Subject: Table tennis robot for our hire fleet

Hello,

We hire training equipment to clubs and schools and do our own repairs. We need a table tennis ball launcher that collects the returned balls and throws them again, so that one player can train alone. We will take 3,000 a year. It should be a middle-priced machine.

It must be carried by the middle of the table's end, fitted without tools and without marking the table. Our tables are 2740 x 1525 mm, with tops 12 to 25 mm thick. A frame rail hangs up to 70 mm below the top's underside and reaches 60 mm in from the end. In use the machine should span the whole end. Our catch nets have a pole at each side; its foot is a level 20 mm tube, parallel to the table's sides, and puts 10 N on the machine. Players also lean on things: allow for a hand pressing down with 50 N at either far end.

It should hold 150 balls (40 mm, 40.6 at most) and throw up to 100 a minute at up to 20 m/s, with spin in any direction. It must reach any spot on the player's half, and also play serves that bounce on its own half first.

Between bookings it goes in a locker 1000 mm high, 400 wide and 650 deep. One person carries it, so 8 kg at most.

Power comes from our 24 V adapters with 5.5 x 2.5 mm plugs; please stay within 200 W. Coaches will control it by phone, players by our 433 MHz hand remotes. It works indoors, in dusty halls, for hours each day. Hall staff should be able to replace whatever wears against the balls in ten minutes with ordinary tools.

We understand that you mould, machine and press in your own works, and buy castings, extrusions, springs, rubber, wire goods, electronics and standard parts from regular suppliers.

Regards,
Fleet purchasing

**Design reasoning**

**What the table dictates**

The rail decides the mount. An ordinary edge clamp has no flat underside to press on for the first 60 mm. So I hang the machine: a tongue lies on the table, and two bent rods pass under the rail and press up from below. The machine's own weight holds it, without tools.

The rods are 244 mm long and splayed by 30 degrees in use, so they run 211 mm forward. With a 25 mm top there are 83 mm between its underside and the rods. The tips start 173 mm in from the edge. To hang the machine, the tips pass under the rail and up behind it while the tongue is still outside the edge. With splayed rods, 72 mm between the tongue's nose and the tips let the rail through; rods only 211 mm long would leave 44 mm, too little for a rail that reaches 60 mm in. Each tip screws up and down on an M8 thread, for a gap of 4.5 to 25.5 mm.

At 7 kg the machine weighs 69 N. Its centre of gravity lies roughly as far behind the table's edge as the tips lie ahead, so each tip carries about 35 N. A 12 mm rod then sees 35 x 244 / 170 = 50 MPa.

The leaning player is much worse. A hand on a tray's end rim presses 769 mm from the middle, and the tongue's pad bears about 50 mm out. With splayed rods, the far tip is 146 mm out on the other side and takes (50 x 719 - 69 x 50) / 196 = 166 N. The pad's edge takes 285 N. The rod reaches 166 x 244 / 170 = 238 MPa, and about a quarter more on the inside of its bend; mild steel S235 yields at 235. With parallel rods the lever shrinks to 74 mm, the tip takes 440 N and the rod reaches 632 MPa. So the rods are made of 42CrMo4, quenched and tempered after bending, which yields at 900. The ABS saddle behind the rod, 43 mm below the bracket's lower flange, takes about 166 x 244 / 43 = 940 N, and 2,500 N with parallel rods. Splayed rods must therefore be the rule in use.

The tongue is glass-filled nylon with 4 mm walls, 3 mm ribs and a 6 mm radius at the step behind the pad. I estimate 70 MPa there, still to be tested.

**Throwing with spin**

Two wheels give spin in one plane only, so sidespin would need a third head axis to roll them. Three wheels at 120 degrees give topspin, backspin, sidespin and any mixture by their differences in speed, for one more motor and no roll axis.

Each wheel is 52 mm across and sits directly on a brushless outrunner. At 9,000 rpm the tread runs at 24.5 m/s; a 40 mm wheel would reach only 18.8. The treads enclose 36 mm, so a ball presses 2 mm into each 8.5 mm foam tyre, with about 18 N by my estimate. A ball at 20 m/s carries 0.54 J. Three wheels over 27 mm of contact give about 0.97 J times the friction coefficient, so the foam must grip with at least 0.56.

The wheels fit inside a ball-shaped head of 97 mm radius, which keeps nearly the same outline at any tilt. One glass-filled nylon carrier holds barrel, motors and pivots, so the ball's push stays out of the ABS shells.

From the pan axis, 270 mm behind the table's edge, the sideline at the net lies atan(762 / 1640) = 24.9 degrees off. Pan gets 26 degrees each way. Tilt runs from 20 degrees down to 40 up. The head is 275 mm above the table, so a ball thrown 20 degrees down lands at most half a metre in on the machine's own half, which is the serve.

**Lifting balls through a turning neck**

A belt with scoops could lift the balls, but it would have to hand them over to a head that pans. I push them up a tube instead. A four-pocket rotor under the hopper's funnel feeds a queue that runs through the middle of the pan axis. A dozen balls weigh only 0.3 N. The gearmotor's 0.6 N m gives 0.6 / 0.034 = 18 N on a jammed ball, and the driver then reverses. At 30 rpm the rotor delivers 120 balls a minute.

The ball way takes the pan axis's centre, so the servo must stand beside it. A 43 mm bore in an aluminium spigot leads to 50 x 65 x 7 bearings. Head and neck weigh about 14 N. Even taken wholly at the head's centre, 68 mm out, they load the two bearings with only 0.95 N m / 0.029 m = 33 N each.

Pan and tilt use the same metal-geared servo and a 19:46 gear pair. Rated torque is 0.65 x 2.42 x 0.9 = 1.4 N m, with 4.4 at stall; the top speed is 178 degrees a second. Reaching that speed in 0.05 s takes roughly 0.6 N m about the pan axis, and the nearly balanced head needs less in tilt. The servo's 180 degrees become 74, enough for both ranges.

**Trays that fold**

Separate trays would get lost in a hire fleet, so mine hinge on the hopper. Open, they span 1560 mm, and their floors fall 3.7 degrees toward the hopper. Folded, the machine is 878 mm high and 350 wide. A sprung cam clicks every 30 degrees and holds a tray upright.

The 50 N hand makes 32.5 N m about a hinge. A wall under the tray bears on the hopper's side 51 mm below the pins, with 630 N on 96 x 7 mm, or 0.9 MPa. Two C-shaped jaws under each tip grip the net's tube.

The machine must also stand on the floor with one tray folded and the other carrying balls and a net pole. On feet within the hopper's outline it would be close to tipping over. Four hollow feet on the bottom cover therefore reach 44 mm further out on each side, flush with the folded trays, which adds (69 + 14) x 0.044 = 3.7 N m against tipping.

**Making, wiring and assembly**

At 3,000 a year, moulds pay for nearly all the housings: ABS for hopper, trays, guides and covers, PA6-GF30 for the compact frames that take concentrated loads, acetal for the feed rotor and large gears. Hopper and bottom cover are V0 grade, because the brake resistors sit inside them. The mount bracket is laser-cut and bent; the three motor brackets make 9,000 a year, which justifies a progressive die. The rods are bent and tapped soft, then sent out to be quenched and tempered. Motors, servos, bearings, hinge pins and screws are bought.

The main board hangs under the funnel, with Bluetooth and a 433 MHz receiver. A second board in the head drives the wheels, so one four-core harness serves them. It rises behind the ball tube, with a slack loop at each joint.

The mount goes into the hopper first, then ball tube and feeder. Head, neck and column are built as one unit and screwed on. The main board follows through the open bottom, then the cover, and the trays last.

To change a wheel, staff undo two screws and pull the neck's two cowl halves off sideways, since their cup holds the head's shells in. Then they prise off two caps, undo four screws and remove the shells. One M3 screw frees the wheel, which slides 3.5 mm along its axle and lifts out.

**Check against the brief**

A lock for the rods, proven saddles and more travel for the tips, asked for below, are not yet in the model that follows, and they hold up its release.

- Span 1525 mm: met, 1560 over the rims; the troughs themselves open about 1520.
- Tops of 12 to 25 mm: met at 12; at 25 only 0.5 mm is left for sliding the machine on, to be tested. A rod bent half a degree off moves its tip by 2 mm, so the tips need more travel before release.
- Rail 70 x 60 mm: met, with 83 mm of height and 72 mm to pass it with the rods splayed. A rail deeper than that would shut the tips out.
- Fitting without tools: met. No marks on the table: soft pads and tips throughout, to be tested.
- Locker: met, 878 x 350 x 586 mm with the rods parallel.
- Mass: 7 kg estimated against 8; to be weighed.
- 150 balls: to be tested with the trays open. They need 8.4 litres loosely packed, and each trough holds about 4.5, but it is shallower than a ball near its tip. Balls of 40.6 mm pass the narrowest bore, the barrel's 41.4.
- 100 balls a minute: 120 by the rotor's speed; to be tested for jams.
- 20 m/s: to be tested; it depends on the foam's grip.
- Spin in any direction: met by the layout for topspin, backspin, sidespin and their mixtures; missed for corkscrew spin about the line of flight. That would take wheels that swivel, so a question to the buyer: can players do without it?
- Player's half: to be tested beside the net. It needs 24.9 degrees, and the gears' play of 0.2 mm is 0.3 degree more, so 25 would fall short. The pan turns to 26 degrees, and its stops stand at 28. Serves: met; thrown 20 degrees down at 5 m/s, the ball bounces about 0.35 m in and passes the 152.5 mm net nearly 0.3 m up.
- 24 V, 200 W: to be tested. Wheels at their 6 A limit take 144 W, the feeder 9 and two stalled servos 36; that leaves 11 W for losses, lights and sound. The 3.3 V supply can draw 6.6 W of it, the lights 1.2 and the converters' losses over 4, so the wheels' limit must be set below 6 A.
- Net poles: the jaws fit the 20 mm tube, and 10 N is far below the hand's load; their grip against a pole that tilts is to be tested.
- 50 N at a tray's end: missed. The rods' steel bears it, but nothing keeps a user from leaving them parallel, and their saddles are not proven even when splayed. Before release the rods must be locked at 30 degrees, and their saddles and joints worked out for the hand's load.
- Phone and remote: provided for; range to be tested.
- Ten-minute wheel change: to be tested. The ball catch, the feed rotor and the feeder's two springs wear against the balls too; how staff change them in that time is still to be worked out.
- Middle price: not costed.

Other weak spots remain. The tongue does not fold. Apart from the bearings' shields there are no seals, so hours of daily use in dust are to be tested. There is no emergency stop besides the main switch. That sits on the hopper's back, out of the player's reach, so a risk assessment must settle whether a separate stop is needed.

design.py (build123d, millimetres) builds the pieces and their assembly, and ends with product, the parts list, where each made piece names the folder of its shop programs. Its other words: bodies: what moves as one, the first standing still; joins: how the copies of a body hold; joints: a tree, each at 0 in the pose drawn; stops: copies that meet at the end of a range; couples: gears, screws, belts and cables; followers: pushed along until they touch; springs: their two ends; cables: drawn only; order: each copy with the way it comes from, and how far; show: about six seconds of the product at work; carries: the load of its use; yearly: how many are made in a year; spec: the ratings, loads, sizes and flows of such a product; drives: what moves each axis; tools: tool points with their payload. Part 1 of 4:

FILE: design.py
"""Table tennis ball launcher: a hopper with two folding trays, a column, and a ball-shaped head that pans, tilts and throws with three wheels."""
import functools
from math import acos, atan2, cos, degrees, hypot, pi, radians, sin, sqrt, tan

from build123d import *


# Mouldings and screws
WALL = 2.5
DRAFT = 0.6
GRIP, SOFT_GRIP = 0.07, 0.4  # a press fit's interference in hard and in soft pieces
SMALL_PILOT, SMALL_CLEAR, SMALL_BOSS = 2.3, 3.3, 6.2  # for 2.9 thread-forming screws
LARGE_PILOT, LARGE_CLEAR, LARGE_BOSS = 2.8, 3.9, 7.2  # for 3.5 thread-forming screws
WELL_BORE, WELL_OUTSIDE = 8, 12  # a sunk screw's well
BOARD = 1.6
BALL = 40  # ITTF ball
BORE = 43  # ball way

# Hopper
HOPPER_WALL = 3
HOPPER_FOOT, HOPPER_TOP = 22, 228
HOPPER_HALF, HOPPER_BACK = 150, 140
HOPPER_PLAN = [(-HOPPER_HALF, -129, 42), (0, -145, 1000), (HOPPER_HALF, -129, 42), (HOPPER_HALF, HOPPER_BACK, 42), (70, HOPPER_BACK),
               (56, 197, 58), (-56, 197, 58), (-70, HOPPER_BACK), (-HOPPER_HALF, HOPPER_BACK, 42)]
MOUTH_HALF, MOUTH_FRONT, MOUTH_BACK, MOUTH_STEP = 118, -103.5, 111.2, 104
SILL, LEDGE = 166, 183
FUNNEL = [(56, 124), (100, 130, 40), (150, 163, 50), (250, SILL)]  # radius and height about the feed rotor
WINDOW_IN, WINDOW_OUT, WINDOW_LOW, WINDOW_HIGH = 6.5, 41, 110, 187
NUB_X, NUB_TOP = 109, 183
TOWER_SLOTS = [(113, 118, -127, -114, 1.5), (110, 114, 118, 126, 1)]  # from and to in x and y, depth; the front one also cores the hinge's boss
BUMPER_X, BUMPER_Z, BUMPER_W, BUMPER_H, BUMPER_SEAT = 103, 207.5, 19, 34, -142
JACK_AT, SWITCH_AT = (91, 50), (91, 82)  # in the back wall
SWITCH_HOLE = (19.4, 12.9)  # cut-out of a 21 x 15 snap-in rocker in a 3 mm panel
COVER_SCREWS = [(x, y) for x in (-132, 132) for y in (-55, 55)]
COVER_JOINT, POST_FOOT, POST_WIDE, POST_TAPER = 16, 28, 12.5, 1.2  # the cover screws to four hollow cones that hang from the sills
COVER_BEVEL, COVER_RELIEF = 19, 6
COVER_FLOOR = COVER_RELIEF + WALL
FEET_IN, FEET_OUT, FEET_TOP, FEET_Y = 115, 175, 19, [(-107, -80), (84, 111)]  # they stand as wide as the folded trays, against tipping
MAIN_AT, MAIN_SIZE, MAIN_Z = (79, -10), (130, 80), 116  # it hangs under the funnel, parts down, its length along y
MAIN_HOLES = [(x * (MAIN_SIZE[0] / 2 - 5), y * (MAIN_SIZE[1] / 2 - 5)) for x in (-1, 0, 1) for y in (-1, 1)]
MAIN_BOSSES, DEEPEST_PILOT = [(MAIN_AT[0] + y, MAIN_AT[1] + x) for x, y in MAIN_HOLES], 27
SPEAKER_AT, SPEAKER_EARS, SPEAKER_Z = (-45, -55), 25, 16

# Trays, about their hinge
HINGE_X, HINGE_Z, HINGE_R, PIN_PLAY = 120, 218, 10, 0.2
TOWER_CORNER, TOWER_CLEAR = {-1: HINGE_R, 1: 5}, 12.4  # a tray clears its towers until it leans on the cowl; the front one is round about its insert, for an even wall
FRONT_PIN, FRONT_PIN_LENGTH, REAR_PIN, REAR_PIN_LENGTH, PIN_SEAT = 8, 16, 6, 30, 111.1  # ISO 7379; the front one is seated on an insert in its tower
HINGE_INSERT, HINGE_INSERT_LENGTH, HINGE_BOSS, LUG_COLLAR = 8, 12.7, 14, 13  # heat-set insert M6, held all along in a boss that joins the tower's four walls
TUNNEL, TUNNEL_CORNER, TUNNEL_WALL = 14, 1, 2.5  # through each rear tower: it keys the detent cam, and tools reach the front hinge through it
DETENT_TEETH, DETENT_R, DETENT_LIFT, DETENT_TOP, DETENT_RAMP = 12, (5.4, 9.4), 0.8, 6, 8.7  # top and ramp in degrees of turn; the ramps rise at 35 degrees
CAM_GAP, CAM_FLANGE, CAM_FLOOR, CAM_LENGTH, CAM_PLAY = 0.1, 1.5, 2.5, 14, 0.2  # from the lug's face
HINGE_WIRE, HINGE_COIL, HINGE_TURNS, HINGE_PRELOAD = 2.2, 11.5, 2.5, 2  # 235 N seated and 330 N on a tooth: 5 to 7 N at the tray's tip
TRAY_LENGTH, TRAY_HALF, TRAY_CORNER = 660, 143, 52
TRAY_WALL = 3
TRAY_FOLD, TRAY_LEAN = 90, 96  # it clicks upright; pressed further, it leans on the cowl
TRAY_TOP, TRAY_SKIRT, TRAY_CHEEK, TRAY_RIM = 12, -8, -33, 21
TRAY_KINK, TRAY_ROOT_HALF, TRAY_ROOT = 76, 125, -8
LUG_IN, LUG_OUT, LUG_WEB = 95.3, 108.5, (5, 7)  # two webs beside the pin join the lug's walls
LUG_SIDE = LUG_OUT - 0.5
HINGE_FITTED, CAM_TRAVEL = LUG_IN + REAR_PIN_LENGTH - LUG_OUT - CAM_FLOOR, PIN_SEAT - LUG_OUT - CAM_GAP - CAM_FLANGE
TROUGH_DEEP, TROUGH_SHALLOW = 58, 17
TROUGH = [(-3, -3, -0.03), (4, 5, 0.05), (10, 14, 0.2), (15, 28, 0.44), (22, 48, 0.7), (36, 75, 0.91), (60, 105, 1)]  # inward from the rear and the front rim, share of the depth
SLOT_FIRST, SLOT_PITCH, SLOT_COUNT, SLOT_Y, SLOT_SIZE = 113, 92, 6, 135.5, (26, 5)
TIP_SLOT = (651, 54)
POLE, POLE_X, POLE_Z, CLIP_MOUTH = 20, 630, -20.5, 17  # the net's 20 mm tube slides into two C-shaped jaws under the tip
CLIP_IN, CLIP_OUT, CLIP_WALL, CLIP_LOW = 8, 38, 4, -30
FIN_Y, FIN_LOW = (9, 27, 45), -55
PROP_HALF, PROP_WALL, PROP_TOP = 48, 2.4, 170  # a wall across the fins bears on the hopper's side and a lip of its sill: 50 N on the tip press it with 1 MPa

# Table mount
MOUNT_Y = -122
ROD, ROD_X, ROD_LOW, ROD_REACH, ROD_BEND = 12, 24, 118, 244, 24  # splayed by 30 degrees, the rods still pass the table's rail
ROD_END = 199
TIP_LOW, TIP_HIGH = 193, 228
TIP_TRAVEL, TIP_PITCH, TIP_BOLT, TIP_BOLT_Z = 21, 1.25, 30, 27.8  # each tip screws down on a moulded-in M8 bolt, for tables up to 25 thick
ROD_SPLAY, ROD_CLOSE = 30.5, 4.15
SPINDLE_LENGTH, SPRING_GAP = 40, 2.4  # ISO 7379, and room for three disc springs
BRACKET_SHEET, BRACKET_BACK = 2, 15
BRACKET_TOP = HOPPER_TOP - HOPPER_WALL
ROD_TOP = BRACKET_TOP + SPRING_GAP - SPINDLE_LENGTH
BRACKET_HEIGHT = BRACKET_TOP - ROD_TOP
RECESS_HALF, RECESS_FRONT, RECESS_BACK, RECESS_TOP = 44.5, -133, -106.5, 186.5
SADDLE_Z, SADDLE_THICK, THRUST_Y, THRUST_RIBS, RECESS_SCREW = 146.5, 3.5, -105.6, (18, 30), (30, -101)  # where the rods lean on the funnel
TONGUE_HALF, TONGUE_REACH, TONGUE_HIGH, TONGUE_UNDER = 45.5, 71, 22, 12
TONGUE_WALL, TONGUE_RIB, STEP_RADIUS = 4, 3, 6
INNER_RIB_X, OUTER_RIB_X, CROSS_RIB_Y, BRACE_ANGLE = 10, 36, -11.5, 40
NOSE_EDGE, WING_EDGE, WING_GROOVE, PAD_EDGE = 2.5, 1.5, 67, 3
WING_END, FOOT_END, FOOT_HIGH, MOUNT_BOLT_X = 75, 100, 5.5, 90
PAD_R, PAD_THICK, BUTTON_R = 53, 7.5, 42
BUTTON_SUNK, BUTTON_FLOOR = 5.4, 2
BUTTON_SCREW_Z = TONGUE_HIGH - BUTTON_SUNK - BUTTON_FLOOR
TONGUE_PEGS = [(24 * cos(radians(a)), 24 * sin(radians(a))) for a in (30, 150, 270)]
TONGUE_PEG, PEG_FLOOR, PEG_ROOM, BARB = 5, 3, 6.4, 0.25

# Feeder
FEED_X, FEED_Y = -34, 38
RACE_R, RACE_UNDER, RACE_FLOOR, RACE_TOP, RACE_SIDE = 56, 64.5, 67.5, 116, 87
RACE_SCREWS = [(66 * cos(radians(a)), 66 * sin(radians(a))) for a in (135, 230, 335)]
GEARBOX_OFFSET = 7
GEARBOX_SCREWS = [(15.5 * cos(radians(a)) - GEARBOX_OFFSET, 15.5 * sin(radians(a))) for a in (60, 120, 240, 300)]
FEED_SHAFT = 21.5
GEARBOX_LENGTH, GEARMOTOR_LENGTH = 24, 47
POCKET_R, ARM_R, ROTOR_UNDER, ROTOR_TOP = 22, 39, 88, 97  # the arms push at the balls' middle, and a ball that rides on one stands above the hood
ROTOR_CORES = [[(9, -5, 0.6), (19.5, 0, 0.5), (9, 5, 0.6)], [(28.5, 0, 0.5), (42.8, -5.5, 3.5), (42.8, 5.5, 3.5)]]  # pockets under each arm's root and end
MAST, MAST_TOP, STIR_Z = 22, 154, 146
COUPLING_LOW, COUPLING_HEX, COUPLING_TOP, COUPLING_FLATS, SET_SCREW_Z = 76, 88, 94, 12, 80  # 12 mm hex coupling
DRIVER_HOLE = 8  # in the race's wall: a straight driver reaches the set screw through it
COIL, COIL_WIRE, COIL_SEAT, STIR_LENGTH = 8, 0.8, 7.8, 100  # close-wound springs, screwed into tight holes; they bend aside at about 1 N
STRIP_TIP, STRIP_Y, STRIP_Z, STRIP_LENGTH, STRIP_SEAT = 19, -12, 113, 48, 8  # from the rotor's axis: it holds back what lies above the pockets, ahead of the hood
RAMP_R, RAMP_TOP, RAMP_FOOT = (33, 35.5), 100, 162  # a rail that lifts the balls from their pockets when the rotor reverses; top and foot in degrees

# Column, about the pan axis
PAN_Y, SEAM = 125, 395
COLUMN_ROWS = [(222, 68, 76, 67), (252, 71.5, 80, 65), (282, 73.5, 84, 64), (312, 73.5, 86, 66), (342, 71.5, 86, 71), (372, 66.5, 83, 78), (402, 59.5, 77, 78)]  # height, half width, front, back
SCOOP_Y, SCOOP_R, SCOOP_PLAN_R = -31, 158, 160
APRON = [(-63, HOPPER_TOP), (-49, 165, 30), (-48, 127.6), (-38, 126.6), (-28, 126.6), (0, 127.1), (34, 131.3), (48, 136.5), (49, 165, 30), (63, HOPPER_TOP)]  # the column's foot, down to the funnel
APRON_SEAM, APRON_RIB = 216, (-18, 153)  # a line where the scoop ends, and the place and top of a rib at the foot
STEP_R, STEP_Z, STEP_Y, STEP_PLAN_R = 48, 414, -74, 85
STEP_LIP_HALF, STEP_LIP_TOP = 29, 402  # the step rises into a lip under the chin
SIGHT_W, SIGHT_LOW, SIGHT_HIGH = 20.5, 233, 330
NECK_HOLE, RIB_Z, EAR = 84, 290, 3
BAY_BACK, BAY_CORNER, BAY_EDGE = 60, 30, 1.1  # behind the neck the hole widens into a round-edged bay, where the harness swings free
FOOT_SCREW, DECK_SCREW_X, DECK_SCREW_Z, DECK_EAR_Y = (50, 237), 52, (345, 372), -25
RISER_OUTSIDE, RISER_BEND, RISER_MOUTH, RISER_TOP = 48, 40, -73, 331
RISER_LOW = RACE_FLOOR + BORE / 2
RISER_SCREWS = [(29, 160), (29, 255), (29, 320), (-RISER_BEND + 69 * sin(radians(35)), RISER_LOW + RISER_BEND - 69 * cos(radians(35)))]
RISER_LUG_X, RISER_LUG_Z = 32, 210
SENSOR_EYE, SENSOR_SCREW, SENSOR_X = (-14.3, 98.4), (-26.3, 91.4), 31

# Pan and tilt drives
MODULE, PINION_TEETH, SECTOR_TEETH, GEAR_WIDTH, BACKLASH = 1.5, 19, 46, 8, 0.2  # sized for the servos' stall torque
GEAR_CENTRES = MODULE * (PINION_TEETH + SECTOR_TEETH) / 2
GEAR_RATIO = SECTOR_TEETH / PINION_TEETH
SERVO_HOLES = [(x, y) for x in (-14, 34) for y in (-5, 5)]  # standard servo, 48 x 10
SERVO_DEEP, SERVO_TAB, PINION_Z = 27, 2.5, 11
GROMMET, GROMMET_Z = (2, 6, 4), -21  # the lead leaves the servo's near end, by its bottom
LEAD_EXIT = -10 - GROMMET[0], 0, GROMMET_Z
SERVO_WINDOW = [(-10.3, -10.3), (30.3, -10.3), (30.3, 10.3), (-10.3, 10.3), (-10.3, 3.3), (-12.4, 3.3, 1), (-12.4, -3.3, 1), (-10.3, -3.3)]  # with a notch that grommet and lead pass
DECK_TOP, DECK = 364, 3
BEARING_BORE, BEARING_OUTSIDE, BEARING_WIDTH, BEARING_Z = 50, 65, 7, (338, 367)  # 6810
SEAT, SEAT_STOCK = BEARING_OUTSIDE - GRIP, 0.3
PAN_GEAR_Z = DECK_TOP + PINION_Z
KEY_HALF, KEY_DEEP = 5, 3
STOP_R, STOP_ANGLES, STOP_POST = (33.3, 36.4), (41.5, 54), (-4.9, 6)  # the sector's end blocks meet two posts 2 degrees past the range
TIE, TIE_Y, TIE_Z, TIE_NOTCH = 14, 45.5, 344, 3  # where the harness is tied before its loop; the tie lies between the post's head and its web
TIE_POST, TIE_HEAD = (38.5, 45), 16  # the post's front and back, and its head's width
SPIGOT, SPIGOT_END, SPIGOT_TOP, SPIGOT_CHAMFER = BEARING_BORE - 0.02, RISER_TOP + 1, 408, 0.8  # g6: the load turns with the neck, so it slips into the inner rings by hand
COLLAR, COLLAR_Z, GEAR_SEAT, GEAR_LEAD = 53.5, BEARING_Z[1] + BEARING_WIDTH, 51, 1  # the collar stands on the upper inner ring; the pan gear is pressed onto the knurled seat above it
GROOVE, CIRCLIP_GROOVE, YOKE_GROOVE = 47, (BEARING_Z[0] - 2.15, BEARING_Z[0]), (390, 393.5)  # DIN 471 50 x 2, and a wider one for the yoke's rib
PAN_RANGE, TILT_RANGE = 26, (-20, 40)

# Neck, about the head's centre
HEAD_Y, HEAD_Z, HEAD_R, TILT = 57, 508, 97, 16
NECK_Y = PAN_Y - HEAD_Y
NECK_OUTSIDE, NECK_BEND, NECK_SLOPE, NECK_GAP = 49, 48, 12, 4.5
NECK_RUN = (NECK_Y - NECK_BEND * (1 - sin(radians(NECK_SLOPE)))) / cos(radians(NECK_SLOPE))
BEND_Y, BEND_Z = NECK_Y - NECK_BEND, -NECK_RUN * sin(radians(NECK_SLOPE)) - NECK_BEND * cos(radians(NECK_SLOPE))
SOCKET_R, SOCKET_SLIT, SOCKET_SCREW, SOCKET_LUG = 28, 0.6, (31.5, -108), 6.5  # where the yoke grips the spigot
SOCKET_LOW, SOCKET_TOP = PAN_GEAR_Z + GEAR_WIDTH + 0.2 - HEAD_Z, SPIGOT_TOP + 0.3 - HEAD_Z
YOKE_SCREWS, SOCKET_SCREWS = [(68, 9), (32.5, -41)], [(NECK_Y + way * SOCKET_SCREW[0], SOCKET_SCREW[1]) for way in (-1, 1)]
GUARD_R, GUARD_HALF, GUARD_ARC, GUARD_RIM = (91.6, 93.8), 33, (11, 47), 85.2  # a piece of sphere just under the head's shell fills its slot when it looks down
NECK_TIE = (-1.2, 102, -80)
YOKE_FIN, PIVOT_X = 2, 36
TILT_INSERT, TILT_INSERT_LENGTH = 6, 8  # heat-set insert M5
TILT_SERVO_ANGLE, TILT_SERVO_X = 37, 30
TILT_SERVO_Y, TILT_SERVO_Z = GEAR_CENTRES * cos(radians(TILT_SERVO_ANGLE)), GEAR_CENTRES * sin(radians(TILT_SERVO_ANGLE))
SERVO_BOX = [(12, 24.5, 1), (13, 19.3), (28, 16.3), (77.6, 16.3, 3), (77.6, 42.4, 10.5), (26.5, 42.4, 3)]  # round the tilt servo; its front slopes for the carrier at full lift
BOX_WALL = 2.2
BOX_RIBS = [((1.5, 2), (14.6, 20.2)), ((3, 0.8), (48, 17.5)), ((48, 18), (48, -30)), ((76.2, 18), (76.2, -34)), ((3, -0.4), (76, -16))]  # they tie the box to the pivot and the duct
COWL_ROWS = [(-120, 64, 13, 146), (-98, 57, 11, 140), (-76, 49.5, 10, 129), (-54, 41.5, 12, 116), (-32, 33, 20, 102), (-10, 23, 34, 80)]  # height, half width, front, back
COWL_FOOT = SEAM + 0.6 - HEAD_Z
COWL_STEP = 0.6  # the circle of the column's step runs on over the cowl's nose, as an edge that draws with the cavity
CUP_IN, CUP_LEAN, CUP_SPAN, CUP_SEAM = HEAD_R + 1, 49, 65, (0, -0.6, 0.8)
COWL_SCREWS = [(127, -98), (110, -68)]
COWL_PEGS, COWL_PEG_HIGH, COWL_PEG_BOSS = [(22, -107), (118.5, -83)], 6, 7  # two tight pegs on each side of the yoke set the cup's gap to the head

# Head: z is the line of the shot
CAP_R, CAP_SEAT, CAP_HIGH = 31, 87, 10
CAP_MARK, CAP_MARK_DEEP = [(28.5, -9, 0.8), (37.5, 0, 1.2), (28.5, 9, 0.8)], 0.8  # a sunk triangle in its corner
HOOK_THICK, HOOK_HALF, HOOK_SLIT, HOOK_ROOT, HOOK_BARB = 1.3, 7, 2.5, 4.6, 0.75  # the side cap's snap hooks; half width and slit in degrees
FACE_R, RING_R, FACE_Z, MOUTH_R, MOUTH_EDGE = 53, 60, 82, 24, 2.5
LIGHT_ARCS = [(178, 184), (69, 42)]  # start and sweep
UNLIT_ARCS = [((start + sweep) % 360, (after - start - sweep) % 360) for (start, sweep), (after, _) in zip(LIGHT_ARCS, LIGHT_ARCS[::-1])]
NECK_SLOT_HALF, NECK_SLOT, SLOT_BEVEL = 30, (-6, 82.7), 1.2  # its square end and the middle of its round end, in degrees below the rear horizontal; the bevel lifts a finger out
CHIN_LEAN, CHIN_SPAN = NECK_SLOT[1] + TILT_RANGE[1] - TILT, 20  # a tongue of the cup covers the round end at full lift
PLATE_Z, PLATE_R, BARREL, BARREL_END = 10, 82, 41.4, 69
EAR_IN, EAR_OUT, BUSH, TILT_PIN = 37.4, 41, 8, 6
LIP_HALF, LIP_Z = 4, 4  # two lips of the barrel reach back into the neck's outlet, so that no ball lodges in the gap
HEAD_TIE, HEAD_TIE_AT = 10.4, (-41, -14, -29)
TILT_GEAR_ANGLE = TILT_SERVO_ANGLE + TILT - 360 / SECTOR_TEETH
TILT_KEY, TILT_KEY_R, TILT_KEY_HIGH = 6, 22, 6  # a peg of the carrier, tight in a radial slot of the tilt gear, takes the torque: 200 N at the servo's stall
TILT_SCREWS = [(24, -24), (24, 24)]  # they only hold the gear on; radius, and degrees from the key
SHELL_SCREW_Y, SHELL_SCREW_Z = 16, PLATE_Z + WALL / 2
WHEEL_ANGLES, WHEEL_AXLE, WHEEL_Z, WHEEL, WHEEL_WIDTH, WHEEL_RIM = (270, 30, 150), 44, 40, 52, 14, 35
TYRE_EDGE, TYRE_DRAFT = 2, 1  # microcellular polyurethane, which a ball squeezes by 2 of its 8.5 mm with about 18 N
MOTOR_FACE, MOTOR_BASE, MOTOR_HOLES = 4, 28, [(9.5, 0), (-9.5, 0), (0, 8), (0, -8)]  # 16 x 19 pattern
WHEEL_STUB, WHEEL_SLIDE = 2.6, 3.5  # a wheel sits on a short flatted stub; undone, it slides this far along the axle and lifts out
HUB_FACE = MOTOR_FACE - WHEEL_STUB - 1.9
ANGLE_SHEET, ANGLE_SEAT, ANGLE_FOOT, ANGLE_HALF = 2, 19, 51, 14
ANGLE_SCREW, ANGLE_SCREW_PITCH, ANGLE_PEG, ANGLE_PEG_PITCH, PEG = 37.5, 16, 46.5, 19, 4  # two tight pegs set the wheel's pinch and take the ball's push
CARRIER_RIB, CARRIER_RIM, LANE_Z = 2.2, 30, 20
# Ribs round each motor keep its lowest resonance above the wheel's top speed: two ends, each out from the bore and along the axle, and the top
MOTOR_RIBS = [((28.2, 9), (28.2, 75.6), 32), ((59.8, 9), (59.8, 54), 28), ((20.5, 9.8), (80, 9.8), 25), ((9, 32.5), (28.2, 32.5), 32), ((4.3, 36), (-2.8, 80.5), 28), ((28.2, 10), (59.8, 26.5), 24.5), ((28.2, 26.5), (59.8, 10), 24.5),
              ((28.2, 32.5), (74, 32.5), ANGLE_SEAT), ((28.2, ANGLE_PEG), (59.8, ANGLE_PEG), ANGLE_SEAT), ((36, 22.5), (36, ANGLE_PEG), ANGLE_SEAT), ((52, 22.5), (52, ANGLE_PEG), ANGLE_SEAT)]
POST_R, POST_ANGLES = 32, [a + 81 for a in WHEEL_ANGLES]
POSTS = [(POST_R * cos(radians(a)), POST_R * sin(radians(a))) for a in POST_ANGLES]
LIGHT_Z, LIGHT_R, LIGHT_HOLE, LED_R = BARREL_END, 61, 27.5, 56.5
CATCH_ANGLE, CATCH_TIP, CATCH_SCREW, CATCH_PEG, CATCH_HOLE, CATCH_SHEET = 334, 18.5, 53, 61, 3.1, 0.15
DRIVER_Z = 7
DRIVER_PLAN = [(-31, -80, 4), (-31, -30, 2), (-53, -30, 2), (-53, 30, 2), (-31, 30, 2), (-31, 80, 4), (-62, 65, 8), (-83, 32, 8), (-83, -32, 8), (-62, -65, 8)]
DRIVER_HOLES = [(-37, -70), (-37, 70), (-76, 0)]
WIRE_HOLES = [(-18, -62), (-20, 62)]
MAIN_PLUGS = {"supply": (56, 22), "head": (54, -13), "tilt": (37, 32), "pan": (9, -14), "sensor": (28, -35), "feeder": (42, -35), "speaker": (14, -35)}
DRIVER_PLUGS = {"harness": (-60, -15), "wheel 1": (-45.5, 63.5), "wheel 2": (-45.5, -63.5), "wheel 3": (-35.5, -40), "light": (-35.5, 40)}
LIGHT_PLUG, AERIAL_AT = (-14, -40), (-61, -14)


# Features
def spot(axis, u, v, w):
    """A point at (u, v) across the axis and w along it."""
    return Vector(*{"x": (w, u, v), "y": (u, w, v), "z": (u, v, w)}[axis])


def polar(r, angle):
    return r * cos(radians(angle)), r * sin(radians(angle))


def lean(height, draft=DRAFT):
    return height * tan(radians(draft))


def rect(u0, u1, v0, v1, r=0):
    return [(u0, v0, r), (u1, v0, r), (u1, v1, r), (u0, v1, r)]


def sketch(corners, axis="z", at=0, inset=0):
    """A face through corners (u, v) or (u, v, radius), drawn in by inset."""
    points = [Vector(c[0], c[1]) for c in corners]
    hand = 1 if sum(a.cross(b).Z for a, b in zip(points, points[1:] + points[:1])) > 0 else -1
    turns = []
    for k, corner in enumerate(corners):
        come, go = (points[k] - points[k - 1]).normalized(), (points[(k + 1) % len(points)] - points[k]).normalized()
        tip = points[k] + Vector(0, 0, hand).cross(come + go) * inset / (1 + come.dot(go))
        if len(corner) > 2 and corner[2]:
            r, half = max(corner[2] - inset * (1 if come.cross(go).Z * hand > 0 else -1), 0.3), acos(come.dot(go)) / 2
            turn = [tip - come * r * tan(half), tip + (go - come).normalized() * (r / cos(half) - r), tip + go * r * tan(half)]
        else:
            turn = [tip]
        turns.append([spot(axis, p.X, p.Y, at) for p in turn])
    edges = []
    for turn, after in zip(turns, turns[1:] + turns[:1]):
        edges += [Edge.make_three_point_arc(*turn)] if len(turn) == 3 else []
        edges += [Edge.make_line(turn[-1], after[0])] if (turn[-1] - after[0]).length > 1e-5 else []
    return Face(Wire(edges))


def block(axis, start, end, corners, draft=DRAFT, inset=0):
    """The outline drawn along the axis, narrowing from start to end by the draft."""
    if not draft:
        return Solid.extrude(sketch(corners, axis, start, inset), spot(axis, 0, 0, end - start))
    faces = sketch(corners, axis, start, inset), sketch(corners, axis, end, inset + lean(abs(end - start), draft))
    return Solid.make_loft([face.outer_wire() for face in faces], ruled=True)


def boss(axis, at, start, end, d, draft=DRAFT):
    """A round boss or core pin of diameter d at start, which widens toward end."""
    plane, height = Plane(spot(axis, *at, start), z_dir=spot(axis, 0, 0, end - start)), abs(end - start)
    return Solid.make_cone(d / 2, d / 2 + lean(height, draft), height, plane) if draft else Solid.make_cylinder(d / 2, height, plane)


def hole(axis, at, start, end, d):
    return boss(axis, at, start, end, d, 0)


def pilot(axis, at, mouth, floor, d):
    """A cored hole for a thread-forming screw."""
    return boss(axis, at, mouth, floor, d + 0.05, -0.55) if abs(floor - mouth) > 8.5 else hole(axis, at, mouth, floor, d)


def peg(axis, at, root, tip, d):
    """A locating peg that is tight in a hole of diameter d, with a lead-in at its tip."""
    r, high = (d + GRIP / 2) / 2, abs(tip - root)
    return Plane(spot(axis, *at, root), z_dir=spot(axis, 0, 0, tip - root)).location * turned([(0, 0), (r, 0), (r, high - 1), (r - 0.5, high), (0, high)])


def turned(profile, start=0, sweep=360):
    """The profile (radius, height) revolved about z."""
    return Solid.revolve(sketch(profile, "y"), sweep, Axis.Z).rotate(Axis.Z, start)


def join(*solids):
    add(list(solids))


def cut(*solids):
    add(list(solids), mode=Mode.SUBTRACT)


def keep(solid):
    add(solid, mode=Mode.INTERSECT)


def half_space(axis, side, at=0):
    return block(axis, at, at + side * 900, rect(-900, 900, -900, 900), 0)


def half_oval(axis, side, height, low, high, reach, past):
    """Half a shell's section: from low to high along the parting, and reach toward side along the axis."""
    middle, half, rise = (low + high) / 2, (high - low) / 2, side * (reach + past)
    quarter = [(1, 0), (0.947, 0.392), (0.74, 0.74), (0.392, 0.948)]  # a slightly full ellipse that leans in from the parting
    points = [spot(axis, middle + half * u, height, rise * w - side * past) for u, w in [*quarter, (0, 1), *[(-u, w) for u, w in quarter[::-1]]]]
    ways = [spot(axis, -0.008 * half, 0, way * 0.395 * rise) for way in (1, -1)]
    return Wire([Edge.make_spline(points, ways, parameters=list(range(9)), scale=False), Edge.make_line(points[-1], points[0])])


def slopes(rows, k, column):
    """How much thicker a wall measures in a level section where its row slopes."""
    a, b = rows[max(k - 1, 0)], rows[min(k + 1, len(rows) - 1)]
    return hypot(1, (b[column] - a[column]) / (b[0] - a[0]))


def duct(path, d):
    """A round rod along a path in the y-z plane."""
    return Solid.sweep(Face(Wire.make_circle(d / 2, Plane(path @ 0, x_dir=(0.6, 0.8 * (path % 0).Z, -0.8 * (path % 0).Y), z_dir=path % 0))), path)


def teeth(count, first, last):
    """Involute teeth first to last of a wheel with a tooth's middle at angle 0, as edges from root to root."""
    pitch = MODULE * count / 2
    base, root, tip = pitch * cos(radians(20)), pitch - 1.25 * MODULE, pitch + MODULE
    involute = lambda r: degrees(tan(acos(base / r)) - acos(base / r)) if r > base else 0
    half = lambda r: degrees((pi * MODULE - BACKLASH) / 4 / pitch) + involute(pitch) - involute(r)
    edges, step = [], 360 / count
    for k in range(first, last + 1):
        up, down = ([polar(r, k * step + way * half(r)) for r in (root, pitch, tip)] for way in (-1, 1))
        edges += [Edge.make_three_point_arc(*up), Edge.make_line(up[2], down[2]), Edge.make_three_point_arc(*down[::-1])]
        edges += [Edge.make_line(down[0], polar(root, (k + 1) * step - half(root)))] if k < last or last - first + 1 == count else []
    return edges


def sector(each_side):
    """A gear sector with a tooth gap on the x axis."""
    edges = teeth(SECTOR_TEETH, 1 - each_side, each_side)
    rim = Wire([*edges, Edge.make_line(edges[-1] @ 1, (0, 0)), Edge.make_line((0, 0), edges[0] @ 0)])
    return Face(rim).rotate(Axis.Z, -180 / SECTOR_TEETH)


def spline_25(at, play=0):
    """The 25-tooth spline of a standard servo."""
    return sketch([polar((2.95, 2.7)[k % 2] + play, k * 7.2) for k in range(50)], "z", at)


def d_shaft(start, end, d, flat):
    return hole("z", (0, 0), start, end, d).cut(half_space("x", 1, flat))


# Hopper
def hopper_side(z):
    return HOPPER_HALF - lean(z - HOPPER_FOOT)


def tray_room(side, way, grow):
    """What a tray's root takes from the hopper's front (-1) or rear (1) corner; it leaves a tower for the hinge."""
    end, top = HINGE_X + HINGE_R, HOPPER_TOP + 10
    tower = [(100, top), (100, HOPPER_TOP), (end - lean(HINGE_R), HOPPER_TOP, TOWER_CORNER[way]), (end + lean(HINGE_Z - LEDGE), LEDGE), (170, LEDGE), (170, top)]
    return block("y", way, way * 160, [(side * x, *rest) for x, *rest in tower], 0, -grow)


@functools.cache
def hopper_form(inset):
    """The hopper as a solid, all faces drawn in by inset."""
    top = HOPPER_TOP + 5
    with BuildPart() as mouth:
        front, back = MOUTH_FRONT - lean(5), MOUTH_BACK + lean(5)
        plan = [(-MOUTH_HALF, -back), (-MOUTH_STEP, -back), (-MOUTH_STEP, front), (MOUTH_STEP, front), (MOUTH_STEP, -back), (MOUTH_HALF, -back), (MOUTH_HALF, back), (-MOUTH_HALF, back)]
        join(block("z", top, 110, plan, inset=-inset))
        floor = [(0, FUNNEL[0][1]), *FUNNEL, (FUNNEL[-1][0], top + 1), (0, top + 1)]
        bowl = sketch([(r - 20 * (r == 0), *rest) for r, *rest in floor], "y", 0, -inset).cut(half_space("x", -1)).faces()[0]
        keep(Pos(FEED_X, FEED_Y) * Solid.revolve(bowl, 360, Axis.Z))
        cut(boss("z", (0, PAN_Y + SCOOP_Y + SCOOP_PLAN_R), top + 1, 105, 2 * (SCOOP_PLAN_R - WALL - 0.4 - inset)))
        for side in (-1, 1):
            join(block("z", top, SILL - inset, rect(side * (MOUTH_STEP + 4), side * 170, -back, back), inset=-inset))
    with BuildPart() as form:
        join(block("z", HOPPER_FOOT - bool(inset), HOPPER_TOP - inset, HOPPER_PLAN, inset=inset - lean(bool(inset))))
        cut(*[tray_room(side, way, inset) for side in (-1, 1) for way in (-1, 1)])
        cut(mouth.part)
    return form.part


def bumper_outline(x=0, z=0):
    return rect(x - BUMPER_W / 2, x + BUMPER_W / 2, z - BUMPER_H / 2, z + BUMPER_H / 2, 3.5)


def front_openings():
    """The rods' windows and the bumpers' sockets."""
    window = [(WINDOW_IN, WINDOW_LOW), (WINDOW_OUT - 9, WINDOW_LOW), (WINDOW_OUT, WINDOW_LOW + 6), (WINDOW_OUT, WINDOW_HIGH), (WINDOW_IN, WINDOW_HIGH)]
    return [cutter for side in (-1, 1) for cutter in (block("y", -143, -130, [(side * x, z) for x, z in window]), block("y", BUMPER_SEAT, -124, bumper_outline(side * BUMPER_X, BUMPER_Z), DRAFT, 1.8))]


def back_holes():
    """Seats of the jack and the switch."""
    (x, z), (wide, high) = SWITCH_AT, SWITCH_HOLE
    return [hole("y", JACK_AT, HOPPER_BACK - 6, HOPPER_BACK, 8.2), block("y", HOPPER_BACK - 6, HOPPER_BACK, rect(x - wide / 2, x + wide / 2, z - high / 2, z + high / 2), 0)]


def square(x, z, side, r):
    return rect(x - side / 2, x + side / 2, z - side / 2, z + side / 2, r)


def tunnels(end):
    return [block("y", MOUTH_BACK - 1, end, square(x, HINGE_Z, TUNNEL, TUNNEL_CORNER), -0.55) for x in (-HINGE_X, HINGE_X)]


def insert_holes():
    return [hole("y", (x, HINGE_Z), 1 - PIN_SEAT, -PIN_SEAT - HINGE_INSERT_LENGTH - 0.8, HINGE_INSERT) for x in (-HINGE_X, HINGE_X)]


def funnel_height(x, y):
    r = hypot(x - FEED_X, y - FEED_Y)
    return next(z0 + (z1 - z0) * (r - r0) / (r1 - r0) for (r0, z0, *_), (r1, z1, *_) in zip(FUNNEL, FUNNEL[1:]) if r < r1)


def sill_wells(grow=0):
    """What the cavity cores out of the cover's posts and of the board's three long bosses, under the trays."""
    posts = [boss("z", at, POST_FOOT + WALL - grow, SILL + 2, POST_WIDE - 2 * WALL + 2 * grow, POST_TAPER) for at in COVER_SCREWS]
    return posts + [boss("z", at, MAIN_Z + DEEPEST_PILOT + WALL - grow, SILL + 2, 3 + 2 * grow) for at in MAIN_BOSSES[1::2]]


def make_hopper():
    under = HOPPER_TOP - HOPPER_WALL
    with BuildPart() as part:
        add(hopper_form(0))
        for x in (-BUMPER_X, BUMPER_X):
            join(block("y", BUMPER_SEAT, -125, bumper_outline(x, BUMPER_Z), -1))
        for side in (-1, 1):  # a nub on the back wall beside each tray, and a slot on each tower
            join(block("z", NUB_TOP, funnel_height(side * NUB_X, MOUTH_BACK) - 3, rect(side * NUB_X - 1.5, side * NUB_X + 1.5, MOUTH_BACK - 3.5, MOUTH_BACK + 1, 1.2), -DRAFT))
            cut(*[block("z", HOPPER_TOP, HOPPER_TOP - deep, rect(side * x0, side * x1, y0, y1, 1), 3) for x0, x1, y0, y1, deep in TOWER_SLOTS])
            join(block("z", SILL, PROP_TOP, rect(side * (hopper_side(SILL) - HOPPER_WALL), side * hopper_side(SILL), -PROP_HALF - 2, PROP_HALF + 2)))  # the sill's lip
        # under the funnel, ribs and bosses that take the rods' thrust
        thrust = [block("z", SILL, SADDLE_Z, rect(side * x - 1.3, side * x + 1.3, THRUST_Y - lean(SILL - SADDLE_Z), -84)) for side in (-1, 1) for x in THRUST_RIBS]
        recess = [(side * RECESS_SCREW[0], RECESS_SCREW[1]) for side in (-1, 1)]
        cut(hopper_form(HOPPER_WALL).cut(*thrust, *[boss("z", at, SADDLE_Z, SILL, SMALL_BOSS) for at in recess], *[boss("z", at, MAIN_Z, SILL, SMALL_BOSS) for at in MAIN_BOSSES]))
        cut(*[pilot("z", at, SADDLE_Z, SADDLE_Z + 7.2, SMALL_PILOT) for at in recess], *[pilot("z", at, MAIN_Z, min(funnel_height(*at) - 2.4, MAIN_Z + DEEPEST_PILOT), SMALL_PILOT) for at in MAIN_BOSSES])
        for side in (-1, 1):
            # a boss for the front pin's insert, the tunnel's walls, ears for the column and posts for the ball tube
            r = HINGE_BOSS / 2
            outline = [(-r - lean(2 * r), r + 1), (-r, -r, r), (r - 3, -r, 3), (r - 1.5, 2.5 - r), (2 * r, 2.5 - r), (2 * r, r + 1)]
            join(block("y", -MOUTH_BACK - 1, BUMPER_SEAT, [(side * (HINGE_X + x), HINGE_Z + z, *rest) for x, z, *rest in outline], 0) & hopper_form(HOPPER_WALL / 2))
            half = TUNNEL / 2 + TUNNEL_WALL + 0.3
            walls = block("z", under + 1, HINGE_Z - half, rect(side * (HINGE_X - half), side * (HINGE_X + half), MOUTH_BACK + 1, HOPPER_BACK))
            join(walls & hopper_form(HOPPER_WALL / 2))
            x, z = side * FOOT_SCREW[0], FOOT_SCREW[1]
            join(block("z", HOPPER_TOP, z + 7, rect(x - 8, x + 8, PAN_Y - EAR / 2, PAN_Y + EAR / 2)), boss("z", (side * RISER_LUG_X, PAN_Y), RISER_LUG_Z, under + 1, SMALL_BOSS))
            cut(hole("y", (x, z), PAN_Y - 3, PAN_Y + 3, LARGE_CLEAR), pilot("z", (side * RISER_LUG_X, PAN_Y), RISER_LUG_Z, under, SMALL_PILOT),
                hole("z", (side * ROD_X, MOUNT_Y), under - 1, HOPPER_TOP, 21), hole("z", (side * MOUNT_BOLT_X, MOUNT_Y), under - 1, HOPPER_TOP, 5.5))
        # bosses for the bottom cover and the race
        race = [(FEED_X + x, FEED_Y + y) for x, y in RACE_SCREWS]
        join(*[boss("z", at, POST_FOOT, SILL - 1.5, POST_WIDE, POST_TAPER) for at in COVER_SCREWS], *[boss("z", at, RACE_TOP, 123.5, SMALL_BOSS) for at in race])
        join(*[boss("z", at, COVER_JOINT, POST_FOOT + 1, LARGE_BOSS) for at in COVER_SCREWS])
        cut(*[pilot("z", at, COVER_JOINT, POST_FOOT + WALL + 0.5, LARGE_PILOT) for at in COVER_SCREWS], *[pilot("z", at, RACE_TOP, 123.7, SMALL_PILOT) for at in race])
        cut(*sill_wells())
        cut(*front_openings(), *back_holes(), *tunnels(HOPPER_BACK), *insert_holes())
        # ways for the balls and the harness
        cut(hole("z", (FEED_X, FEED_Y), 118, 126, 2 * RACE_R + 0.5), hole("z", (0, PAN_Y), under - 1, HOPPER_TOP, RISER_OUTSIDE + 1), block("z", under - 1, HOPPER_TOP, rect(-32, 12, PAN_Y + 19, PAN_Y + 47, 5), 0))
    return part.part


def cover_form(inset):
    slant = inset * 1.35
    levels = [(inset, COVER_BEVEL + slant - inset * 0.95), (HOPPER_FOOT - 2, 0.05 + slant), (HOPPER_FOOT + bool(inset), slant)]
    with BuildPart() as form:
        loft([sketch(HOPPER_PLAN, "z", z, draw) for z, draw in levels], ruled=True)
        cut(block("z", -1, COVER_RELIEF + inset, rect(-84, 84, -220, 220), 40, -inset * 1.3), block("z", -1, COVER_RELIEF + inset, rect(-220, 220, -78, 82), 40, -inset * 1.3))
    return form.part


def cover_wells(grow=0):
    return [boss("z", at, COVER_JOINT - WALL + grow, -1, WELL_BORE + 2 * grow, 0.55) for at in COVER_SCREWS]


def make_bottom_cover():
    with BuildPart() as part:
        add(cover_form(0))
        for side in (-1, 1):  # hollow feet, open below
            join(*[block("z", FEET_TOP, 0, rect(side * FEET_IN, side * FEET_OUT, y0, y1, 3)).cut(
                block("z", -1, FEET_TOP - WALL, rect(side * (FEET_IN - 15), side * (FEET_OUT - WALL), y0 + WALL, y1 - WALL, 1))) for y0, y1 in FEET_Y])
        cut(cover_form(WALL))
        lip = block("z", HOPPER_FOOT - 3.4, HOPPER_FOOT + 3, HOPPER_PLAN, 1, HOPPER_WALL + 0.1)  # locates in the hopper
        join(lip.cut(block("z", HOPPER_FOOT - 4, HOPPER_FOOT + 4, HOPPER_PLAN, -1, HOPPER_WALL + 1.9)))
        # screw wells with a socket for each of the hopper's posts, and the speaker's seat and grille
        posts = [(SPEAKER_AT[0] + x, SPEAKER_AT[1]) for x in (-SPEAKER_EARS, SPEAKER_EARS)]
        join(*[boss("z", at, COVER_JOINT + WALL, COVER_FLOOR - 0.5, WELL_OUTSIDE, 0.55) for at in COVER_SCREWS], *[boss("z", at, SPEAKER_Z, COVER_FLOOR - 1, SMALL_BOSS) for at in posts],
             Pos(*SPEAKER_AT) * turned([(17.8, COVER_FLOOR - 1), (19.8, COVER_FLOOR - 1), (19.6, SPEAKER_Z), (18, SPEAKER_Z)]))
        cut(*cover_wells(), *[hole("z", at, COVER_JOINT - 3, COVER_JOINT, LARGE_CLEAR) for at in COVER_SCREWS], *[pilot("z", at, SPEAKER_Z, COVER_FLOOR - 0.7, SMALL_PILOT) for at in posts])
        cut(*[boss("z", at, COVER_JOINT, COVER_JOINT + WALL, LARGE_BOSS + 0.4, 15) for at in COVER_SCREWS])
        with BuildSketch(Plane.XY.offset(COVER_RELIEF)):
            with Locations(SPEAKER_AT):
                with GridLocations(6, 1, 5, 1):
                    SlotOverall(22, 2.5, rotation=90)
            with Locations(MAIN_AT):  # vents under the board
                with GridLocations(7, 50, 9, 2):
                    SlotOverall(40, 3, rotation=90)
        extrude(amount=WALL, mode=Mode.SUBTRACT)
    return part.part


def make_bumper():
    with BuildPart() as part:
        join(block("z", 0, 3, bumper_outline(), 4, 0.3))
        fillet(part.edges().group_by(Axis.Z)[-1], 0.8)
        plug = 1.8 - SOFT_GRIP / 4
        join(block("z", 0, -6, bumper_outline(), DRAFT, plug), *[block("z", z, z - 1.4, bumper_outline(), 12, plug - BARB + 0.1) for z in (-1.5, -4)])  # hollow plug with two barbed rings
        cut(block("z", -6, 0, bumper_outline(), 1, 3.8))
    return part.part


# Trays
def trough(inset):
    """The hollow of a tray, grown by inset: a floor that falls toward the hinge, between the two cheeks."""
    start, end, half = -40, TRAY_LENGTH - TRAY_RIM + 1, TRAY_HALF - TRAY_RIM
    fall = (TROUGH_DEEP - TROUGH_SHALLOW) / end
    levels = []
    for rear, front, share in TROUGH:
        tip, r = end - 0.45 * rear + inset / 2, 36 + inset / 2
        front, rear = front - half - inset / 2, half - rear + inset / 2
        plan = sketch([(start, front), (tip, front, r), (tip, rear, r), (start, rear)])
        levels.append((Pos(0, 0, TRAY_TOP - share * TROUGH_DEEP - inset * 0.95) * Rot(0, -degrees(share * fall), 0) * plan).outer_wire())
    cheek = [(-30, LUG_IN), (13, LUG_IN), (TRAY_KINK + 30, half + 9), (TRAY_LENGTH + 20, half + 9)]
    with BuildPart() as form:
        add(Solid.make_loft(levels))
        keep(block("z", TRAY_TOP + 5, -60, cheek + [(x, -y) for x, y in cheek[::-1]], inset=-inset - lean(TRAY_TOP + 5)))
    return form.part


def tray_deck(inset):
    edge = [(-20, LUG_SIDE), (HINGE_R - 4, LUG_SIDE), (HINGE_R - 4, TRAY_ROOT_HALF), (16, TRAY_ROOT_HALF), (TRAY_KINK, TRAY_HALF), (TRAY_LENGTH, TRAY_HALF, TRAY_CORNER)]
    if inset:
        edge[:3] = [(-25, LUG_SIDE), (HINGE_R - 9, LUG_SIDE), (HINGE_R - 9, TRAY_ROOT_HALF)]
    return block("z", -70, TRAY_TOP - inset, edge + [(x, -y, *r) for x, y, *r in edge[::-1]], inset=inset - lean(70))


def under_skirt():
    edge = [(-60, -12), (HINGE_R - 2, -12), (HINGE_R + 2, TRAY_CHEEK), (20, TRAY_CHEEK), (TRAY_KINK - 6, TRAY_SKIRT), (TRAY_LENGTH + 60, TRAY_SKIRT)]
    return block("y", -200, 200, edge + [(TRAY_LENGTH + 60, -120), (-60, -120)], 0)

def tower_rooms():
    """Where the hopper's hinge towers stand."""
    face = [(-40, TRAY_TOP + 1), (TOWER_CLEAR, TRAY_TOP + 1), (TOWER_CLEAR + lean(83), -70), (-40, -70)]
    return [block("y", way * (LUG_SIDE + 0.2), way * 160, face, 0) for way in (-1, 1)]


def detent_teeth(root, tip, inner, outer):
    """Radial teeth about z, from the height root to the height tip; they stand DETENT_LIFT out of the plane z = 0, toward -z."""
    half = lambda z: DETENT_TOP / 2 + DETENT_RAMP * (1 + z / DETENT_LIFT)
    corners = lambda z: [(r, way * r * tan(radians(half(z)))) for r, way in ((inner - z / 10, -1), (outer + z / 10, -1), (outer + z / 10, 1), (inner - z / 10, 1))]
    levels = [sketch(corners(z), "z", z) for z in (root, tip)]
    tooth = Solid.make_loft([face.outer_wire() for face in levels], ruled=True)
    return [tooth.rotate(Axis.Z, 360 / DETENT_TEETH * k) for k in range(DETENT_TEETH)]


LUG_FACE = Plane((0, LUG_OUT, 0), x_dir=(1, 0, 0), z_dir=(0, 1, 0)).location  # of the rear lug


def detent_grooves():
    return [LUG_FACE * groove for groove in detent_teeth(0.3, -DETENT_LIFT - 0.15, DETENT_R[0] - 0.6, DETENT_R[1] + 0.6)]


def pin_hole(way):
    """Through the front (-1) or the rear (1) lug."""
    return hole("y", (0, 0), way * (LUG_IN - 1), way * PIN_SEAT, (FRONT_PIN if way < 0 else REAR_PIN) + PIN_PLAY)


def props():
    """Six fins, and the wall across their ends that props the open tray on the hopper's side."""
    foot, high = hopper_side(HINGE_Z + FIN_LOW) - HINGE_X + 0.02, 38
    face = [(foot - lean(high), FIN_LOW + high), (foot, FIN_LOW)]
    fin = block("y", -150, 150, [*face, (foot + 6, FIN_LOW), (125, -38), (125, -25)], 0)
    wall = block("y", -150, 150, [*face, (foot + PROP_WALL, FIN_LOW), (foot + PROP_WALL + lean(high), FIN_LOW + high)], 0)
    between = lambda low, top: block("z", -20, FIN_LOW - 1, rect(0, 150, low, top), 0.55)
    return [wall & between(-PROP_HALF, PROP_HALF), *[fin & between(way * y - 1.5, way * y + 1.5) for y in FIN_Y for way in (-1, 1)]]


def pole_room(way):
    """The bore of a jaw, which widens outward."""
    return boss("y", (POLE_X, POLE_Z), way * (CLIP_IN - 1), way * (CLIP_OUT + 1), POLE - 0.1, 0.55)


def pole_clip(way):
    """Two lipped walls that close round the pole, and a rib that backs them."""
    tip, middle, mouth, lip = TRAY_LENGTH - 1, way * (CLIP_IN + CLIP_OUT) / 2, CLIP_MOUTH / 2, POLE_Z - POLE / 3
    with BuildPart() as clip:
        back = [(tip, TRAY_TOP - 1), (tip - 0.3, TRAY_SKIRT), (tip - 3, TRAY_SKIRT), (tip - 3.3, CLIP_LOW + 7), (tip - 10, CLIP_LOW), (POLE_X - 22, CLIP_LOW), (POLE_X - 68, -9), (POLE_X - 68, TRAY_TOP - 1)]
        join(block("y", -150, 150, back, 0) & block("z", TRAY_TOP, CLIP_LOW - 1, rect(500, 700, middle - 1.1, middle + 1.1), 0.55))
        cut(block("y", -150, 150, [(POLE_X - mouth - 1, CLIP_LOW - 1), (POLE_X - mouth - 0.8, POLE_Z), (POLE_X + mouth + 0.8, POLE_Z), (POLE_X + mouth + 1, CLIP_LOW - 1)], 0))
        for side in (-1, 1):
            wall = [(mouth - lean(TRAY_TOP - lip), TRAY_TOP - 1), (mouth, lip), (mouth + 1.2, CLIP_LOW), (mouth + CLIP_WALL - 1.5, CLIP_LOW), (mouth + CLIP_WALL, lip + 3), (mouth + CLIP_WALL + lean(TRAY_TOP - lip), TRAY_TOP - 1)]
            join(block("y", -150, 150, [(POLE_X + side * x, z) for x, z in wall], 0) & block("z", TRAY_TOP, CLIP_LOW - 1, rect(500, 700, way * CLIP_IN, way * CLIP_OUT), 0.55))
        cut(pole_room(way))
    return clip.part


@functools.cache
def make_tray_right():
    with BuildPart() as part:
        add(tray_deck(0))
        cut(tray_deck(TRAY_WALL), under_skirt())
        join(trough(TRAY_WALL).cut(half_space("z", 1, TRAY_TOP - 1)))
        for way in (-1, 1):
            # the lug's outer wall and webs, and the wall that faces the tower
            inner, outer = way * (LUG_IN + 1), way * (LUG_SIDE - 1.5)
            join(block("z", TRAY_TOP - 1, -12, rect(-12, TOWER_CLEAR + 2, way * (LUG_SIDE - TRAY_WALL - 0.4), way * (LUG_SIDE - 0.5)), 0.5))
            join(*[block("z", TRAY_TOP - 1, -9, rect(side * LUG_WEB[0], side * LUG_WEB[1], inner, outer), 0.5) for side in (-1, 1)],
                 block("z", TRAY_TOP - 1, -11.5, rect(TOWER_CLEAR + 0.5, TOWER_CLEAR + 2.9, inner, way * (TRAY_ROOT_HALF - 1.5)), 0.5))
            join(pole_clip(way))
        join(*props())
        cut(trough(0), *tower_rooms())
        cut(block("y", -130, 130, [(-60, TRAY_TOP + 1), (0, TRAY_TOP + 1), (0, TRAY_TOP), (-11.8, TRAY_TOP, 11), (-12, -4), (TRAY_ROOT, -14), (TRAY_ROOT + 0.5, -60), (-60, -60)], 0))
        # the front lug's collar runs on its tower, and the rear lug's face takes the detent's teeth
        join(boss("y", (0, 0), 0.2 - PIN_SEAT, 1.5 - LUG_SIDE, LUG_COLLAR, 2), hole("y", (0, 0), LUG_SIDE - 1.5, LUG_OUT, 2 * DETENT_R[1] + 3.2))
        cut(*detent_grooves())
        for way in (-1, 1):
            cut(block("z", 5, TRAY_TOP + 1, rect(-20, -3, way * (LUG_IN + TRAY_WALL + 0.3), way * (LUG_SIDE - TRAY_WALL - 0.6)), 0.5), pin_hole(way))
        with BuildSketch(Plane.XY.offset(TRAY_TOP)):
            with Locations([(SLOT_FIRST + k * SLOT_PITCH, way * SLOT_Y) for k in range(SLOT_COUNT) for way in (-1, 1)]):
                SlotOverall(*SLOT_SIZE)
            with Locations([(TIP_SLOT[0], way * TIP_SLOT[1]) for way in (-1, 1)]):
                SlotOverall(*SLOT_SIZE, rotation=90)
        extrude(amount=-TRAY_WALL - 0.5, mode=Mode.SUBTRACT)
    return part.part


def make_tray_left():
    with BuildPart() as part:
        add(make_tray_right())
        mirror(about=Plane.YZ, mode=Mode.REPLACE)
    return part.part


def make_detent_cam():
    """It slides in the tunnel and cannot turn; the hinge spring presses its teeth into the lug. z = 0 is the lug's face."""
    with BuildPart() as part:
        join(hole("z", (0, 0), CAM_GAP, CAM_GAP + CAM_FLANGE, 2 * DETENT_R[1] + 1), block("z", CAM_GAP + CAM_FLANGE, CAM_LENGTH, square(0, 0, TUNNEL - CAM_PLAY + 0.05, TUNNEL_CORNER), 0.5))
        chamfer(part.edges().group_by(Axis.Z)[-1], 0.3)
        join(*detent_teeth(CAM_GAP + 0.1, -DETENT_LIFT, *DETENT_R))
        cut(boss("z", (0, 0), CAM_FLOOR, CAM_LENGTH, HINGE_COIL + 0.2, 0.5), hole("z", (0, 0), -1, CAM_FLOOR, REAR_PIN + PIN_PLAY))
    return part.part


def make_hinge_spring():
    return make_ring(HINGE_COIL - 2 * HINGE_WIRE, HINGE_COIL, 0, HINGE_FITTED)


# Table mount
def tongue_form(inset):
    foot = -bool(inset)
    nose = block("z", foot, TONGUE_HIGH - inset, tongue_outline(TONGUE_HALF, 14), 1, inset)
    wings = block("z", foot, TONGUE_HIGH + 1 - inset, rect(-WING_END, WING_END, -13, 12, 2 + inset), 1, inset)
    if not inset:
        nose, wings = (solid.fillet(r, solid.edges().group_by(Axis.Z)[-1]) for solid, r in ((nose, NOSE_EDGE), (wings, WING_EDGE)))
    with BuildPart() as form:
        join(nose, wings.cut(block("z", -2, 40, rect(-TONGUE_HALF + 3.5, TONGUE_HALF - 3.5, -20, 20), 0)),
             block("z", foot, TONGUE_HIGH - 2 - inset, rect(-TONGUE_HALF - 5, TONGUE_HALF + 5, -12, 11), 1, inset))
    return form.part


def tongue_outline(half, back):
    return [(-half, back), (-half, -TONGUE_REACH - half, half), (half, -TONGUE_REACH - half, half), (half, back)]


def table_room():
    return block("x", -80, 80, [(-160, TONGUE_UNDER), (-18, TONGUE_UNDER, STEP_RADIUS), (-17.6, -5), (-160, -5)], 0)


def wing_pockets():
    return [block("x", side * (WING_END + 1), side * (WING_END - 1.8), rect(-9, 8, 8, 19, 3), 2).cut(*[boss("x", (y, 13.5), side * (WING_END - 0.6), side * (WING_END - 3), 4.5, 2) for y in (-4, 3)])
            for side in (-1, 1)]


def make_tongue():
    with BuildPart() as part:
        add(tongue_form(0))
        join(block("z", 0, FOOT_HIGH, rect(-FOOT_END, FOOT_END, -11.5, 11.5, 3)))
        cut(tongue_form(TONGUE_WALL))
        # ribs and peg bosses
        under, half, span = TONGUE_HIGH - TONGUE_WALL + 0.5, TONGUE_RIB / 2, TONGUE_HALF - TONGUE_WALL / 2 - 0.5
        join(*[block("z", under, 0, rect(side * x - half, side * x + half, -TONGUE_REACH - reach, 12)) for x, reach in ((INNER_RIB_X, 42), (OUTER_RIB_X, 25)) for side in (-1, 1)],
             block("z", under, 0, rect(-span, span, CROSS_RIB_Y - half, CROSS_RIB_Y + half)), *[boss("z", (x, y - TONGUE_REACH), TONGUE_UNDER, under, 10) for x, y in TONGUE_PEGS],
             *[block("z", under + 1, 0, rect(side * OUTER_RIB_X, side * (WING_END - 2), -1.2, 1.2)) for side in (-1, 1)])
        # each side wall runs on through its wing, and a brace leads a load on the pad's edge to the inner rib
        brace = block("z", under, 0, rect(-half, half, (INNER_RIB_X - span) / sin(radians(BRACE_ANGLE)), 0))
        for side in (-1, 1):
            join(block("z", under + 1, 0, rect(side * span - TONGUE_WALL / 2, side * span + TONGUE_WALL / 2, CROSS_RIB_Y, 11)),
                 Pos(side * INNER_RIB_X, CROSS_RIB_Y) * Rot(Z=side * BRACE_ANGLE) * brace)
        centre = 0, -TONGUE_REACH
        join(boss("z", centre, BUTTON_SCREW_Z, under, SMALL_BOSS + 4.5, 1))
        cut(boss("z", centre, TONGUE_HIGH - BUTTON_SUNK, TONGUE_HIGH, SMALL_BOSS + 0.4, 1), hole("z", centre, BUTTON_SCREW_Z, TONGUE_HIGH, SMALL_CLEAR))
        cut(*[block("z", TONGUE_HIGH + 1.1, TONGUE_HIGH + 0.2, rect(side * WING_GROOVE - 0.8, side * WING_GROOVE + 0.8, -9, 8, 0.7), 5) for side in (-1, 1)])
        cut(table_room(), *wing_pockets(), *[hole("z", (x, y - TONGUE_REACH), 0, TONGUE_HIGH, TONGUE_PEG) for x, y in TONGUE_PEGS])
        cut(*[boss("z", (x, y - TONGUE_REACH), TONGUE_UNDER + PEG_FLOOR, TONGUE_HIGH, PEG_ROOM) for x, y in TONGUE_PEGS])
        with Locations([(x, 0, FOOT_HIGH) for x in (-MOUNT_BOLT_X, MOUNT_BOLT_X)]):
            Hole(2.75)
    return part.part


def make_tongue_button():
    with BuildPart() as part:
        revolve(sketch([(0, 3.8), (20, 3.8, 200), (BUTTON_R - 5, 5, 1.5), (BUTTON_R - 0.1, 1.4), (BUTTON_R, 0), (BUTTON_R - 2.4, 0), (BUTTON_R - 5.6, 2.8), (20, 1.8), (0, 1.8)], "y"))
        join(boss("z", (0, 0), -BUTTON_SUNK, 2.5, SMALL_BOSS, 1), *[boss("z", at, -3, 2.5, PEG_ROOM - 0.3, 1) for at in TONGUE_PEGS])  # screw boss and hollow pegs
        cut(pilot("z", (0, 0), -BUTTON_SUNK - 0.6, 2.7, SMALL_PILOT), *[boss("z", at, 1.8, -3, 3.2, 1) for at in TONGUE_PEGS])
    return part.part
